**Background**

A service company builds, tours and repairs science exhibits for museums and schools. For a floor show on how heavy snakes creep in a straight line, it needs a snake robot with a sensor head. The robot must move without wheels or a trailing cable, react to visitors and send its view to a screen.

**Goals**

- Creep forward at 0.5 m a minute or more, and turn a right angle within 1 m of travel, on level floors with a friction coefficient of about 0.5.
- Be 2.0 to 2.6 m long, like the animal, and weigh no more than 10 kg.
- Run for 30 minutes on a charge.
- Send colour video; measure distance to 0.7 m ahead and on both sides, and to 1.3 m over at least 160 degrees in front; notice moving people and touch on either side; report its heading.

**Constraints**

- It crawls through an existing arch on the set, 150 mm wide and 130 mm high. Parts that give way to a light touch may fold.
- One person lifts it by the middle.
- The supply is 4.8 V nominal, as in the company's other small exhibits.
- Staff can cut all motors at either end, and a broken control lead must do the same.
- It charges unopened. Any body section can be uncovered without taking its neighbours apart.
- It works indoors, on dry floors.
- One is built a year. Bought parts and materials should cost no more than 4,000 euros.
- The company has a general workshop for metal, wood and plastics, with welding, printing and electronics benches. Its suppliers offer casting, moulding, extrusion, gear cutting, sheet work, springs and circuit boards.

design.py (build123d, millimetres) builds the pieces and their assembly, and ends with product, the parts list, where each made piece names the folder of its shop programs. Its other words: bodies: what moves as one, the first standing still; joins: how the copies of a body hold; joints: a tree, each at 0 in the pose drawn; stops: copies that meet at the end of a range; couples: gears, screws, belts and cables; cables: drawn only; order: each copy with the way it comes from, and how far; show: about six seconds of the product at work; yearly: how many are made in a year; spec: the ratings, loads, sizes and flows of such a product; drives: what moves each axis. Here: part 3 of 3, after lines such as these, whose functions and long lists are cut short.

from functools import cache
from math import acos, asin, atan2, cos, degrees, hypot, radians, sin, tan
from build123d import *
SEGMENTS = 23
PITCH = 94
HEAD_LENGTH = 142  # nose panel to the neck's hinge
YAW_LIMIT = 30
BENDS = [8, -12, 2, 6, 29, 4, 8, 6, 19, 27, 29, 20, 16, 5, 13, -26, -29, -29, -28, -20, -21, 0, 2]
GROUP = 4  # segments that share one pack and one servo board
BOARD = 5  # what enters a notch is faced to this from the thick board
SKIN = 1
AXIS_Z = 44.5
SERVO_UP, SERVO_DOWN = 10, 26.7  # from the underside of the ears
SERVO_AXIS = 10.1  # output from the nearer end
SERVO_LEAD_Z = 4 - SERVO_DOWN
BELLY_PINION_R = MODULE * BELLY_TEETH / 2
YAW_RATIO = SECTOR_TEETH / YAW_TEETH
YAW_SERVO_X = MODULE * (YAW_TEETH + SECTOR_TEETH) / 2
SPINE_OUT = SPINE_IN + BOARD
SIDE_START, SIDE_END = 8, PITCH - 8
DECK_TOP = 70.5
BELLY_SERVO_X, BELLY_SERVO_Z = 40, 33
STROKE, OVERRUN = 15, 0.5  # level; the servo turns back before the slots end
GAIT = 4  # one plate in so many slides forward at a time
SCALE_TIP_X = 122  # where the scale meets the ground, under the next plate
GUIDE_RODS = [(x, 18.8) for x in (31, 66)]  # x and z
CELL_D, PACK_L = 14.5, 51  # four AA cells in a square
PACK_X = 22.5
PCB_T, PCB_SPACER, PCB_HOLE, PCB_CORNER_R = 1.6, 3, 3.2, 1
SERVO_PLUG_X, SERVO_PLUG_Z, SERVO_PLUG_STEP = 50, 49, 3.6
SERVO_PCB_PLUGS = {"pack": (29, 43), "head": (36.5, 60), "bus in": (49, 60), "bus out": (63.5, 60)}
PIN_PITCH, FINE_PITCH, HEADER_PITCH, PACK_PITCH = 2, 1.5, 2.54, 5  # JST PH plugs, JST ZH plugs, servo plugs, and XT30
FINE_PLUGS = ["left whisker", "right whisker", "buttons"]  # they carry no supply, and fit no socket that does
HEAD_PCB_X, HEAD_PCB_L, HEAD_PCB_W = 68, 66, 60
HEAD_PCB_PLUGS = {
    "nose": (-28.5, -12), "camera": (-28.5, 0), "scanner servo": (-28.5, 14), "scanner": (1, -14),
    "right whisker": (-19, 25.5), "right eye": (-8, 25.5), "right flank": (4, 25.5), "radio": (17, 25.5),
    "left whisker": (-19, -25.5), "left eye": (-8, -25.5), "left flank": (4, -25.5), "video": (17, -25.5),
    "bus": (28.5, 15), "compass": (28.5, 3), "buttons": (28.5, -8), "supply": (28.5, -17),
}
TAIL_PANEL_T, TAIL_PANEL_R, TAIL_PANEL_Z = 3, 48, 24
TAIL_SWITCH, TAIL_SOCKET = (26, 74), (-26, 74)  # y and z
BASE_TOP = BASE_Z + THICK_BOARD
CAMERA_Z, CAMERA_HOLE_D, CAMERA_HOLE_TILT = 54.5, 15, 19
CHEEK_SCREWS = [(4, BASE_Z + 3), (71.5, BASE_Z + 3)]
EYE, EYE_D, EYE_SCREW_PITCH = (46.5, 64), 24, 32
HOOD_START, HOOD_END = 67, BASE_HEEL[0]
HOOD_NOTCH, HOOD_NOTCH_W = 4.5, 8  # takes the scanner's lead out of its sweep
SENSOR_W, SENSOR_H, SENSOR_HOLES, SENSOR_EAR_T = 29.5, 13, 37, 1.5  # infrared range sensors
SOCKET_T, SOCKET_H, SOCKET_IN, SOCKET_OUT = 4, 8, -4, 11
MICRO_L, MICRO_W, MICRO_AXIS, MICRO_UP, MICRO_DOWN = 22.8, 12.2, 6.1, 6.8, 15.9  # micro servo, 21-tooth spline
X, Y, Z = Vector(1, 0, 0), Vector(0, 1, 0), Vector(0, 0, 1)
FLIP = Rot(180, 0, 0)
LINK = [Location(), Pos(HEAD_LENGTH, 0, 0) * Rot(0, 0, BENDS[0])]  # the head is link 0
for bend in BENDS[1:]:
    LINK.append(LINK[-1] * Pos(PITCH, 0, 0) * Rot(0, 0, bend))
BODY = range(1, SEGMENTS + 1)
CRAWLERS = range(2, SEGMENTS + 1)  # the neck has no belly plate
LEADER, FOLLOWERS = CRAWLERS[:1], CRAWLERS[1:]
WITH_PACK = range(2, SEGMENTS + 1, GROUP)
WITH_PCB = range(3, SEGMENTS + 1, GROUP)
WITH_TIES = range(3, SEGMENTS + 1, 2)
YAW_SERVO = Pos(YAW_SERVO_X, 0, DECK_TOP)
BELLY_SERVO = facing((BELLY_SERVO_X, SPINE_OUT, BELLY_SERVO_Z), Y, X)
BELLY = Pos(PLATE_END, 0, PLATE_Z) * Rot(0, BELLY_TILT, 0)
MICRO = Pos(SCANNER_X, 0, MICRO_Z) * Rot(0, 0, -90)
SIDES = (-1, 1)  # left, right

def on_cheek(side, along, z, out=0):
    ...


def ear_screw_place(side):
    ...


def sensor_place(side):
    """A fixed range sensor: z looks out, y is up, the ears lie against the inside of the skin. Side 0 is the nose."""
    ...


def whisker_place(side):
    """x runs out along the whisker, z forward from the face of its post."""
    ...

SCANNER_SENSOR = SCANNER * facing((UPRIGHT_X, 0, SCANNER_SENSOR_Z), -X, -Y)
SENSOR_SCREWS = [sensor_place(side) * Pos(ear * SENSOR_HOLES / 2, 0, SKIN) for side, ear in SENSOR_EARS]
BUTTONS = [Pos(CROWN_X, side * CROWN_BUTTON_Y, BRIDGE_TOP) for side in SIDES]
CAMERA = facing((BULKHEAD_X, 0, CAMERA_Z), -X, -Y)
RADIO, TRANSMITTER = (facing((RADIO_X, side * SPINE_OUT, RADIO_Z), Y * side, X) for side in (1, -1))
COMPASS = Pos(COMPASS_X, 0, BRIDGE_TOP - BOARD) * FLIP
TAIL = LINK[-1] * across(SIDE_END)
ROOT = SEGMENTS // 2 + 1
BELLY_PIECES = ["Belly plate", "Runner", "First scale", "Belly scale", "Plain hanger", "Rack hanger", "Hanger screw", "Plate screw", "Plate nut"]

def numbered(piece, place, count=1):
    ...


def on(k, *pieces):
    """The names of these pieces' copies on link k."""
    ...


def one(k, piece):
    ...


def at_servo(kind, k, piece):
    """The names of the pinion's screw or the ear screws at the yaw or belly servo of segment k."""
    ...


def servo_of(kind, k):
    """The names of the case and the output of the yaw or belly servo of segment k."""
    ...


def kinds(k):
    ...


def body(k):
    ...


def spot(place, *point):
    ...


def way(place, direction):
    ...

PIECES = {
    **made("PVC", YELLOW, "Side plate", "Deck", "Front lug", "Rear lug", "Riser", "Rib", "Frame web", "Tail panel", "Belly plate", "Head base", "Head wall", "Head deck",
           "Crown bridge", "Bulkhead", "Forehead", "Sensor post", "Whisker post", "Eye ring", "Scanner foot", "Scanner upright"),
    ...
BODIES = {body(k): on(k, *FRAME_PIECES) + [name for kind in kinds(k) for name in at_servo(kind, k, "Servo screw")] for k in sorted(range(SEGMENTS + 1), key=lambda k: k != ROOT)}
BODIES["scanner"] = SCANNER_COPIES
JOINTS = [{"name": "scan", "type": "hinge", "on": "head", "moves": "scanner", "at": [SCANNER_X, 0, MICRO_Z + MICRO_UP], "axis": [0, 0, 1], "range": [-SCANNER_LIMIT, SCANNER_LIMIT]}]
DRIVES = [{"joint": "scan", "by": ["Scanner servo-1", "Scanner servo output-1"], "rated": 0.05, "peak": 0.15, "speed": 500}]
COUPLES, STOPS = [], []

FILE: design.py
# Steering: 1.41 N m and 265 deg/s at 4.8 V through 3.75 to 1, less a tenth, give 4.75 N m at stall, and a third of that for good.
#   The hinge's 60 degrees take 225 of the servo's 270. Trailing along its track the body asks 0.5 N m at a friction of 0.5 and 1 N m at 1;
#   with all its scales dragged sideways, 3.5 N m at 0.5. The servos can't sweep half of it over the ground
# Stroke: a plate takes its load times the ground's friction plus 0.8 for its guide: at a friction of 1, 27 N on the first and 9 N on the next
# The links turn sideways only: up and down they have just the play and spring of their hinges
for k in BODY:
    still, moving, turn = (k, k - 1, -1) if k <= ROOT else (k - 1, k, 1)
    JOINTS.append({"name": f"yaw {k}", "type": "hinge", "on": body(still), "moves": body(moving), "at": spot(LINK[k], 0, 0, AXIS_Z), "axis": [0, 0, turn],
                   "range": [-YAW_LIMIT - BENDS[k - 1], YAW_LIMIT - BENDS[k - 1]]})
    DRIVES.append({"joint": f"yaw {k}", "by": servo_of("Yaw", k), "rated": 1.58, "peak": 4.7, "speed": 70})
    COUPLES.append({"follows": f"yaw servo {k}", "drive": f"yaw {k}", "ratio": YAW_RATIO, "between": on(k, "Yaw pinion") + on(k - 1, "Sector")})
    if k in CRAWLERS:
        BODIES[f"belly {k}"] = on(k, *BELLY_PIECES)
        JOINTS.append({"name": f"stroke {k}", "type": "slide", "on": body(k), "moves": f"belly {k}", "at": spot(LINK[k], GUIDE_RODS[0][0], 0, GUIDE_RODS[0][1]),
                       "axis": way(LINK[k], -X), "range": [-OVERRUN, STROKE + OVERRUN]})
        DRIVES.append({"joint": f"stroke {k}", "by": servo_of("Belly", k), "rated": 27 if k in LEADER else 12, "peak": 80 if k in LEADER else 35, "speed": 41})
        COUPLES.append({"follows": f"belly servo {k}", "drive": f"stroke {k}", "ratio": degrees(1 / BELLY_PINION_R), "between": on(k, "Belly pinion", "Rack hanger")})
        STOPS += [{"joint": f"stroke {k}", "at": end, "between": [one(k, "Rack hanger"), one(k, "Guide rod")]} for end in (-OVERRUN, STROKE + OVERRUN)]
    for kind, servo_place in zip(kinds(k), (LINK[k] * YAW_SERVO, LINK[k] * BELLY_SERVO)):
        shaft = f"{kind.lower()} pinion {k}"
        BODIES[shaft] = servo_of(kind, k)[1:] + on(k, f"{kind} pinion") + at_servo(kind, k, "Pinion screw")
        JOINTS.append({"name": f"{kind.lower()} servo {k}", "type": "hinge", "on": body(k), "moves": shaft, "at": spot(servo_place, 0, 0, SERVO_UP), "axis": way(servo_place, Z)})


def joined(k, how, piece, *others):
    return [[a, b, how] for a in on(k, piece) for b in on(k, *others)]


JOINS = [
    *joined(0, "glue", "Head base", "Head wall", "Sensor post", "Whisker post"),
    *joined(0, "glue", "Head wall", "Rear lug", "Head deck", "Riser", "Crown bridge"),
    *joined(0, "glue", "Head deck", "Riser"), *joined(0, "glue", "Bulkhead", "Forehead"),
    ["Compass-1", "Crown bridge-1", "glue"], ["Radio-1", "Head wall-2", "glue"], ["Video transmitter-1", "Head wall-1", "glue"],  # foam tape, which peels off
    ["Left brow-1", "Eye ring-1", "glue"], ["Right brow-1", "Eye ring-2", "glue"],
    ["Whisker-1", "Whisker socket-1", "crimp"], ["Whisker-2", "Whisker socket-2", "crimp"],
    ["Whisker clamp-1", "Whisker socket-1", "clamp"], ["Whisker clamp-2", "Whisker socket-2", "clamp"],
    ["Scanner upright-1", "Scanner foot-1", "glue"],
    ["Sensor plug-1", "Rotating range sensor-1", "press"],  # a plug, held by its contacts and pulled by hand
]
for k in range(SEGMENTS + 1):
    JOINS += joined(k, "glue", "Side plate", "Front lug", "Rear lug", "Deck", "Riser", "Rib", "Tail panel") + joined(k, "glue", "Deck", "Riser")  # PVC cement
    JOINS += joined(k, "glue", "Frame web", "Side plate", "Front lug", "Deck")  # PVC cement
    JOINS += [[bush_copy, seat, "press"] for bush_copy, seat in zip(on(k, "Bush"), on(k, "Front lug", "Deck"))]
    JOINS += joined(k, "glue", "Guide rod", "Side plate") + joined(k, "glue", "Runner", "Belly plate")  # two-part epoxy, on roughened and degreased steel
    JOINS += joined(k, "glue", "Cover", "Left rail", "Right rail") + joined(k, "glue", "Neck cover", "Left neck rail", "Right neck rail")  # ABS cement
    JOINS += joined(k, "tie", "Pack tie", "Battery pack", "Deck") + joined(k, "tie", "Harness tie", "Deck")


# ---------------------------------------------------------------- order of assembly
def put(copies, source, travel=20, place=Location()):
    """One step; none, if the link has no such copies."""
    return [{"put": copies, "from": way(place, source), "travel": travel}] if copies else []


def group(name, first, *steps):
    return [{"group": name, "steps": [{"put": first}, *(step for several in steps for step in several)]}]


def each_along(copies, places, travel=15):
    return [step for name, place in zip(copies, places) for step in put([name], Z, travel, place)]


def servo_steps(kind, k, servo_place):
    return put(servo_of(kind, k), Z, 40, servo_place) + put(at_servo(kind, k, "Servo screw"), Z, 20, servo_place)


def pinion_steps(kind, k, servo_place):
    return put(on(k, f"{kind} pinion"), Z, 10, servo_place) + put(at_servo(kind, k, "Pinion screw"), Z, 10, servo_place)


def hanger_steps(k):
    """The hangers go on to the rods ahead of the rib, and slide back."""
    return [{"put": on(k, piece), "path": [way(LINK[k], X * -8), way(LINK[k], Y * side * 45)]} for piece, side in zip(("Plain hanger", "Rack hanger"), SIDES)]


def belly_steps(k):
    plate = LINK[k] * BELLY
    return group(f"belly {k}", on(k, "Belly plate"), put(on(k, "Runner"), -Z, 10, plate), put(on(k, "First scale", "Belly scale"), -Z, 10, plate),
                 put(on(k, "Plate nut"), -Z, 10, plate), put(on(k, "Plate screw"), Z, 12, plate))


def segment_steps(k):
    """A segment is cemented and fitted out on the bench."""
    here, (left, right), (lower, upper) = LINK[k], on(k, "Side plate"), on(k, "Bush")
    steps = [put([lower], -Z, 10), put([left, right], X, 30, here), put(on(k, "Rear lug"), X, 30, here), put(on(k, "Rib"), Z, 60), put(on(k, "Frame web"), Z, 45), put(on(k, "Deck"), Z),
             put([upper], Z, 10), put(on(k, "Riser"), Z), put(on(k, "Sector dowel"), Z), servo_steps("Yaw", k, here * YAW_SERVO), pinion_steps("Yaw", k, here * YAW_SERVO),
             put(on(k, "Guide rod"), -Y, 90, here)]
    if k in CRAWLERS:
        steps += [servo_steps("Belly", k, here * BELLY_SERVO), put(on(k, "Guide spacer"), Y, 40, here), hanger_steps(k), pinion_steps("Belly", k, here * BELLY_SERVO),
                  put([f"@belly {k}"], -Z, 20, here * BELLY), put(on(k, "Hanger screw"), -Z, 20, here * BELLY)]
    steps += [put(on(k, "Board spacer"), -Y, 20, here), put(on(k, "Servo board"), -Y, 40, here), put(on(k, "Board screw"), -Y, 20, here), put(on(k, "Battery pack"), -Y, 40, here),
              put(on(k, "Left neck rail", "Left rail"), -Y, 20, here), put(on(k, "Right neck rail", "Right rail"), Y, 20, here), put(on(k, "Rail screw"), X, 20, here)]
    if k in WITH_PACK:
        steps.append([{"put": on(k, "Pack tie"), "in_place": "tied"}])
    if k == SEGMENTS:
        steps.append(put(["@tail panel"], X, 30, here))
    return (belly_steps(k) if k in CRAWLERS else []) + group(body(k), on(k, "Front lug"), *steps)


def hinge_steps(k):
    return put([f"@{body(k)}"], X, 70, LINK[k]) + put(on(k - 1, "Hinge rod"), Z, 80) + put(on(k - 1, "Sector"), Z) + put(on(k - 1, "Sector screw"), Z, 30)


def cheek_steps(side, name, n):
    cheek = on_cheek(side, 0, 0)
    return (put([f"{name} cheek-1"], -Z, 20, ear_screw_place(side)) + put([f"Ear washer-{n}"], Z, 10, ear_screw_place(side))
            + put([f"Ear screw-{n}"], Z, 10, ear_screw_place(side)) + put([f"Ear nut-{n}"], -Z, 8, ear_screw_place(side))
            + put([f"Eye ring-{n}"], -Z, 10, cheek) + put([f"Motion sensor-{n}"], -Z, 10, cheek) + put(numbered("Eye screw", n - 1, 2), Z, 15, cheek)
            + put([f"{name} brow-1"], -Z, 8, cheek))


def whisker_steps(side, n):
    root = whisker_place(side)
    return (group(f"whisker {n}", [f"Whisker socket-{n}"], put([f"Whisker-{n}"], X, 10, root)) + put([f"@whisker {n}"], X, 30, root)
            + put([f"Whisker clamp-{n}"], Z, 20, root) + put(numbered("Clamp screw", n - 1, 2), Z, 20, root))


FLANKS = [sensor_place(side) for side in SIDES]
ORDER = [
    *put(["Head base-1"], Z), *put(on(0, "Sensor post", "Whisker post"), Z, 30), *put(on(0, "Head wall"), X, 80), *put(["Rear lug-1"], X, 30), *put(["Head deck-1"], Z), *put(["Riser-1"], Z),
    *put(["Sector dowel-1"], Z), *put(on(0, "Board spacer"), Z), *put(["Head board-1"], Z, 60), *put(on(0, "Board screw"), Z), *put(["Radio-1"], Y), *put(["Video transmitter-1"], -Y),
    *group("forehead", ["Forehead-1"], put(["Bulkhead-1"], -Z), put(["Camera-1"], -X), put(on(0, "Camera screw"), X),
           put(["Scanner servo-1", "Scanner servo output-1"], -Z), put(on(0, "Scanner servo screw"), -Z)),
    *put(["@forehead"], Z, 70), *put(on(0, "Bulkhead screw"), -Z, 15),
    *group("crown", ["Crown bridge-1"], put(on(0, "Crown button"), Z), put(on(0, "Button nut"), -Z), put(["Compass-1"], -Z)), *put(["@crown"], Z, 30),
    *group("tail panel", ["Tail panel-1"], put(["Master switch-1"], -Z, 30, TAIL), put(["Switch nut-1"], Z, 25, TAIL), put(["Charge socket-1"], Z, 20, TAIL), put(["Socket nut-1"], -Z, 20, TAIL)),
    *[step for k in BODY for step in segment_steps(k) + hinge_steps(k)],
    *[{"put": on(k, "Harness tie"), "in_place": "tied"} for k in WITH_TIES],  # once the leads are laid and plugged
    *[step for k in BODY for step in put(on(k, "Neck cover", "Cover"), Z, 90)],  # each is cemented to its rails in place, which aligns it
    *group("hood", ["Hood-1"], each_along(["Range sensor-2", "Range sensor-3"], [flank * FLIP for flank in FLANKS]), each_along(on(0, "Flank screw"), FLANKS),
           each_along(on(0, "Flank nut"), [flank * FLIP for flank in FLANKS])),
    *whisker_steps(-1, 1), *whisker_steps(1, 2),
    *put(["@hood"], Z, 90), *put(["Range sensor-1"], -X),  # flank and eye leads are plugged while hood and face are held above the head
    *group("face", ["Nose panel-1"], cheek_steps(-1, "Left", 1), cheek_steps(1, "Right", 2)), *put(["@face"], Z, 90),
    *each_along(on(0, "Sensor screw"), SENSOR_SCREWS), *each_along(on(0, "Cheek screw"), [on_cheek(side, *at) for side in SIDES for at in CHEEK_SCREWS]),
    *put(["Scanner horn-1"], Z), *put(["Scanner foot-1"], Z), *put(["Foot screw-1"], Z), *put(["Scanner upright-1"], Z), *put(["Rotating range sensor-1"], Z),
    *put(["Scanner screw-1", "Scanner screw-2"], -X), *put(["Sensor plug-1"], Z),
]

# ---------------------------------------------------------------- wiring
WIRE_D, FEED_D, POWER_D, WIRE_STEP = 1.1, 1.5, 2, 0.8  # the packs' leads are 0.75 mm2
BEND = 3.3  # least radius, in diameters
LANE_Y, LANE_Z, LANE_STEP = 18.5, 79, 3  # leads run beside the risers, under the sectors
LOOP_OUT, LOOP_SAG, LOOP_GIVE = 9, 16, 0.3  # a loop hangs lower on the inside of a bend, so much for each degree
THREE_CORE, TWO_CORE, FOUR_CORE = ["black", "red", "white"], ["black", "red"], ["black", "white", "orange", "red"]
BUS = [*FOUR_CORE, "blue"]  # ground, data, enable, charge and stop loop
SERVO_PLUG_H, PIN_H = 16, 1  # over the board
PCB_Y = -SPINE_OUT - PCB_SPACER - PCB_T
HEAD_PCB_TOP = BASE_TOP + PCB_SPACER + PCB_T


def wire(colour, corners, d=WIRE_D):
    """One wire along its corners, (link, x, y, z) each, with every corner rounded."""
    owners = [k if k == "scanner" else body(k) for k, *_ in corners]
    points = [(LINK[0 if k == "scanner" else k] * Pos(*point)).position for k, *point in corners]
    legs = [b - a for a, b in zip(points, points[1:])]
    room = [leg.length * (0.95 if n in (0, len(legs) - 1) else 0.49) for n, leg in enumerate(legs)]
    through = [(owners[0], points[0], legs[0])]
    for n, (before, after) in enumerate(zip(legs, legs[1:])):
        back = min(max(BEND * d * tan(radians(before.get_angle(after) / 2)), 2 * d), room[n], room[n + 1])
        through += [(owners[n + 1], points[n + 1] - before.normalized() * back, before), (owners[n + 1], points[n + 1] + after.normalized() * back, after)]
    through.append((owners[-1], points[-1], legs[-1]))
    return {"d": d, "finish": f"{colour} plastic", "through": [[owner, spot(Pos(point), 0, 0, 0), way(Location(), leg.normalized())] for owner, point, leg in through]}


def lead(colours, corners, plug, pins):
    """Wires side by side along the corners. They fan out to the plug's pins, which lie one step of pins apart."""
    wires = []
    for n, colour in enumerate(colours):
        off = n - (len(colours) - 1) / 2
        first, *rest = corners
        along = (Vector(rest[0][1:]) - Vector(first[1:])).normalized()
        aside = Vector(1, 1, 1) * WIRE_STEP * off
        run = [(first[0], *(Vector(first[1:]) + aside - along * aside.dot(along)))] + [(k, *(Vector(point) + aside)) for k, *point in rest]
        wires.append(wire(colour, run + [(k, *(Vector(point) + pins * off)) for k, *point in plug]))
    return wires


def lane(start, end, side, n):
    """Lane n from link start to link end. At each hinge the wire hangs in a slack loop."""
    y, z = side * (LANE_Y + n % 2 * LANE_STEP), LANE_Z - n // 2 * LANE_STEP
    corners = []
    for k in range(min(start, end), max(start, end)):
        hinge = PITCH if k else HEAD_LENGTH
        corners += [(k, hinge - 12, y, z), (k, hinge - 2, y + side * LOOP_OUT, z - LOOP_SAG - LOOP_GIVE * side * BENDS[k]), (k + 1, 17, y + side * 2, z)]
    return corners if start < end else corners[::-1]


def servo_lead(kind, k):
    channel = 2 * ((k - 1) % GROUP) + (kind == "Belly")
    board, x, n = WITH_PCB[(k - 1) // GROUP], SERVO_PLUG_X + channel * SERVO_PLUG_STEP, channel % 6
    y, z, over = -LANE_Y - n % 2 * LANE_STEP, LANE_Z - n // 2 * LANE_STEP, PCB_Y - SERVO_PLUG_H - 5.5
    if kind == "Yaw":
        low = DECK_TOP + SERVO_LEAD_Z
        out = [(k, YAW_SERVO_X - SERVO_AXIS, 0, low), (k, 12.5, 0, low), (k, 15.5, y - 1, low + 2), (k, 15, y - 1, z)]
    else:
        low = SPINE_OUT + SERVO_LEAD_Z
        out = [(k, BELLY_SERVO_X - SERVO_AXIS, low, BELLY_SERVO_Z), (k, 18, low + 2, BELLY_SERVO_Z + 2), (k, 17.5, y, 40), (k, 17.5, y, z)]
    run = lane(k, board, -1, n)[2 * (k > board):] + [(board, x, y, z), (board, x, over, 66)]
    return lead(THREE_CORE, out + run, [(board, x, over, SERVO_PLUG_Z), (board, x, PCB_Y - PIN_H, SERVO_PLUG_Z)], Z * -HEADER_PITCH)


def pack_leads(k):
    """They cross the hinge close to its pin, far from the covers' edges, and go through the next web and lead window."""
    x, z = SERVO_PCB_PLUGS["pack"]
    path = [(k, PACK_X + PACK_L, -28), (k, 89.5, -28), (k, 89.5, -8), (k + 1, 15.5, -3.5), (k + 1, 15.5, -44), (k + 1, x, -44), (k + 1, x, PCB_Y - PIN_H)]
    return [wire(colour, [(*point, z + pole * PACK_PITCH / 2) for point in path], POWER_D) for colour, pole in zip(TWO_CORE, SIDES)]


def head_feed(pole):
    """Two pale wires, switched and fused, that loop out of the gap ahead of the first board."""
    k, (x, z), off = WITH_PCB[0], SERVO_PCB_PLUGS["head"], pole * PIN_PITCH / 2
    loop = [(k, x + off, PCB_Y - PIN_H, z), (k, x + off, -40 - off, z), (k, 13, -44 - off, 55), (k, 4, -47.5 - off, 64), (k - 1, 91, -32 - off, 74), (k - 1, 76, -24 - off, 74)]
    run = [(link, x, y - off, z) for link, x, y, z in lane(k - 1, 0, -1, 5) + [(0, 110, -25, 64)]]
    return wire("white", loop + run + head_plug("supply", 24, off), FEED_D)


def bus_pin(k, plug, n):
    """From pin n of a bus plug, behind the wing, up to the height of the deck."""
    x, z = SERVO_PCB_PLUGS[plug]
    if plug == "bus out":  # its sixth pin feeds the stop loop
        x += (n - len(BUS) / 2) * PIN_PITCH
        return [(k, x, PCB_Y - PIN_H, z), (k, x, -33, z), (k, x, -33, 74)]
    x += (n - len(BUS) // 2) * PIN_PITCH
    return [(k, x, PCB_Y - PIN_H, z), (k, x, -37, z), (k, x + 8, -37, z), (k, x + 8, -33, 74)]


def bus_end(k, plug, n):
    """From a bus plug over the yaw servo to the lanes on the right side."""
    up = bus_pin(k, plug, n)
    x = up[-1][1]
    return up + [(k, x, -12, 84), (k, x, 10, 84), (k, x, LANE_Y + 2 + n % 2 * LANE_STEP, LANE_Z - n // 2 * LANE_STEP)]


def head_plug(name, rise, shift=0):
    x, y = HEAD_PCB_PLUGS[name]
    return [(0, HEAD_PCB_X + x, y + shift, HEAD_PCB_TOP + rise), (0, HEAD_PCB_X + x, y + shift, HEAD_PCB_TOP + PIN_H)]


def head_lead(colours, name, rise, corners):
    row = X if abs(HEAD_PCB_PLUGS[name][1]) > HEAD_PCB_W / 3 else Y
    return lead(colours, corners, head_plug(name, rise), row * (FINE_PITCH if name in FINE_PLUGS else PIN_PITCH))


def leaving(place, x, y, z, length):
    """From a point on a unit in the head, straight out along its -z."""
    return [(0, *spot(place, x, y, z)), (0, *spot(place, x, y, z - length))]


def service_loop(y, turn_x, back_x, top, low):
    """Slack that lies over the head board, so that a lead can be plugged while its panel is off."""
    return [(0, turn_x, y, top), (0, turn_x, y, low), (0, back_x, y, low)]


def scanner_wire(n):
    """Loops over the plug, stays above the sweep of the upright, and goes down through the hood's notch.
    At the board it is crimped in the order of the other sensors' leads: ground, supply, signal."""
    colour = ["white", "black", "red"][n]
    y, pin = (n - 1) * PIN_PITCH, (THREE_CORE.index(colour) - 1) * PIN_PITCH
    x, _, top = spot(SCANNER_SENSOR, 0, SENSOR_H / 2 + 8.5, 5.5)
    loop = [("scanner", x + dx, y, top + dz) for dx, dz in ((0, 0), (0, 4), (7.5, 4), (11, -6))]
    down = HOOD_START + HOOD_NOTCH / 2
    return wire(colour, loop + [(0, 58, y, top - 6), (0, 62, y, top), (0, down, y, top), (0, down, y, 66)] + head_plug("scanner", 20, pin))


def tail_wire(n, colour, y, z, end_x):
    """From the last board's bus plug to a terminal on the tail panel."""
    up = bus_pin(SEGMENTS, "bus out", n)
    x = up[0][1]
    over = up + [(SEGMENTS, x, -12, 84), (SEGMENTS, x, 12, 84)] if y > 0 else up[:2]
    return wire(colour, over + [(SEGMENTS, x, y, z), (SEGMENTS, end_x, y, z)])


# Supply: six 4.8 V 2 Ah NiMH packs, grounds joined and positives apart. Each pack, fused in its wrap, feeds one servo board through an XT30 plug, a 15 A fuse, a shunt and a MOSFET switch:
#   a 4.8 V servo rail for 12 A (3 A crawling; stalled, four yaw servos take 1.85 A each and four belly servos 0.8 A; the first board has one of 1.6 A, two of 0.8 A and the head),
#   and, ahead of the switch, a 3.3 V logic rail (10 mA, asleep while the rail is off).
# Motors: each yaw and belly servo, with its own driver and potentiometer, has a three-core lead of 500 to one of the eight channels of its group's board.
#   The controller wakes them one at a time at the pose last stored, drops the pulses of one whose current doesn't fall within a second, and cuts the rail if it stays over 6 A.
# Bus: ground, data, enable, charge and stop loop run from the tail panel through all servo boards to the head board. The last pack feeds the loop through the master switch, and the
#   closed contact of the left crown button, the stop, returns it as enable: either switch, a broken wire or a pulled plug cuts all six servo rails.
# Charge: the socket takes 9 V through a 2 A fuse. Each controller gives its pack 0.16 to 0.26 A for 14 hours at most, stops at 6 V, and refuses an adapter of over 10 V.
# Head: the first servo board feeds the head board (4.8 V, 1.2 A, fused), which makes a steady 5 V (0.3 A) and 3.3 V of it; only the scanner servo is on the raw rail. That servo,
#   four range sensors, two motion sensors, two whiskers, compass, radio, buttons, camera and video transmitter each have a lead to a plug on it. There are no brakes or fans.
# Plugs: those of one series and pin count have ground and supply on the same pins. Whiskers, buttons and the programming ports take the finer JST ZH, each with its own pin count.
FIRST_PCB = WITH_PCB[0]
CABLES = [
    *[core for k in BODY for kind in kinds(k) for core in servo_lead(kind, k)],
    *[core for k in WITH_PACK for core in pack_leads(k)],
    *[wire(colour, bus_end(a, "bus out", n) + lane(a, b, 1, n) + bus_end(b, "bus in", n)[::-1]) for a, b in zip(WITH_PCB, WITH_PCB[1:]) for n, colour in enumerate(BUS)],
    *[wire(colour, bus_end(FIRST_PCB, "bus in", n) + lane(FIRST_PCB, 0, 1, n) + [(0, 110, 22 + 1.5 * n, 64)] + head_plug("bus", 24, (n - 2) * PIN_PITCH)) for n, colour in enumerate(BUS)],
    *[head_feed(pole) for pole in SIDES],
    *[tail_wire(n, colour, TAIL_SWITCH[0] - 2 * (n - 3), TAIL_SWITCH[1], SIDE_END - 14) for n, colour in ((4, "blue"), (5, "red"))],
    *[tail_wire(n, colour, TAIL_SOCKET[0], TAIL_SOCKET[1] + 1.5 - n, SIDE_END + TAIL_PANEL_T - 13) for n, colour in ((0, "black"), (3, "red"))],
    *[scanner_wire(n) for n in range(3)],
    *head_lead(THREE_CORE, "nose", 13, leaving(sensor_place(0), 0, 9.5, -11, 12)),
    *head_lead(THREE_CORE, "camera", 15.5, leaving(CAMERA, 0, -9.5, 0, 7)[:1] + [(0, 32, 0, CAMERA_Z - 9.5)]),
    *head_lead(THREE_CORE, "scanner servo", 13, leaving(MICRO * Rot(0, 90, 0), MICRO_DOWN - 3, 0, -MICRO_AXIS, 11)),
    *head_lead(FOUR_CORE, "radio", 18, leaving(RADIO * Rot(0, 90, 0), -1.5, 0, -13, 7)),
    *head_lead(THREE_CORE, "video", 18, leaving(TRANSMITTER * Rot(0, 90, 0), -1.5, 0, -12, 7)),
    *head_lead(FOUR_CORE, "compass", 22, leaving(COMPASS * FLIP, 6, 4, -2.5, 12)),
]
for side, name, button_place in zip(SIDES, ("left", "right"), BUTTONS):
    CABLES += [
        *head_lead(THREE_CORE, f"{name} flank", 16, leaving(sensor_place(side), 0, 9.5, -11, 8) + [(0, 113, side * 36, 66)] + service_loop(side * 31, 76, 102, 66, 55) + [(0, 102, side * 29, 46)]),
        *head_lead(THREE_CORE, f"{name} eye", 16, leaving(on_cheek(side, *EYE, -SKIN - BOARD), 0, -6, -10, 8) + service_loop(side * 24, 102, 38, 64, 54) + [(0, 38, side * 24, 45.5)]),
        *head_lead(TWO_CORE, f"{name} whisker", 13, leaving(whisker_place(side) * Rot(0, 90, 0), -SOCKET_T / 2, 0, SOCKET_IN, 9) + [(0, 34, side * 15, 41)]),
        *lead(TWO_CORE, leaving(button_place, 0, 0, -14, 7 + 2 * side), head_plug("buttons", 18, side * FINE_PITCH), Y * FINE_PITCH),
    ]


# ---------------------------------------------------------------- at work
BEATS, BEAT_SECONDS = 12, 0.5


def trailed(beat):
    """The bends after so many beats, and the length of each plate's stroke. Each link turns like a trailer behind the one before it.
    Behind a bend it goes slower and its plate strokes less, so that no scale is dragged sideways."""
    lengths = dict.fromkeys(CRAWLERS, STROKE)
    if not beat:
        return BENDS, lengths
    bends, move, turn = list(trailed(beat - 1)[0]), X * -STROKE / (GAIT - 1), 0
    for k in FOLLOWERS:
        move = move.rotate(Axis.Z, -bends[k - 1])
        lengths[k] = -move.X * (GAIT - 1)
        before, turn = turn, -move.Y / (SCALE_TIP_X - lengths[k] / 2)
        bends[k - 1] += degrees(turn - before)
        move += Y * turn * PITCH
    return bends, lengths


def crawl(beat):
    """One plate in four slides forward while the others push. The hinges let the body follow its track,
    and the head, which is off the ground, looks from side to side."""
    bends, lengths = trailed(beat)
    strokes = {f"stroke {k}": lengths[k] * (1 - (beat - k) % GAIT / (GAIT - 1)) for k in CRAWLERS}
    following = {f"yaw {k}": bend - BENDS[k - 1] for k, bend in zip(BODY, bends) if k in FOLLOWERS}
    look = sin(radians(360 * beat / BEATS))
    return {"move": {**strokes, **following, "yaw 1": 20 * look, "yaw 2": 16 * look, "scan": 80 * sin(radians(90 * beat))}, "seconds": BEAT_SECONDS}


SHOW = [crawl(beat + 1) for beat in range(BEATS)]

product = {
    "name": "Snake robot with sensor head",
    "yearly": 1,
    "pieces": PIECES,
    "bodies": BODIES,
    "joins": JOINS,
    "joints": JOINTS,
    "stops": STOPS,
    "couples": COUPLES,
    "drives": DRIVES,
    "order": ORDER,
    "cables": CABLES,
    "show": SHOW,
    "spec": {"grams": 7500, "volts": 4.8},
}
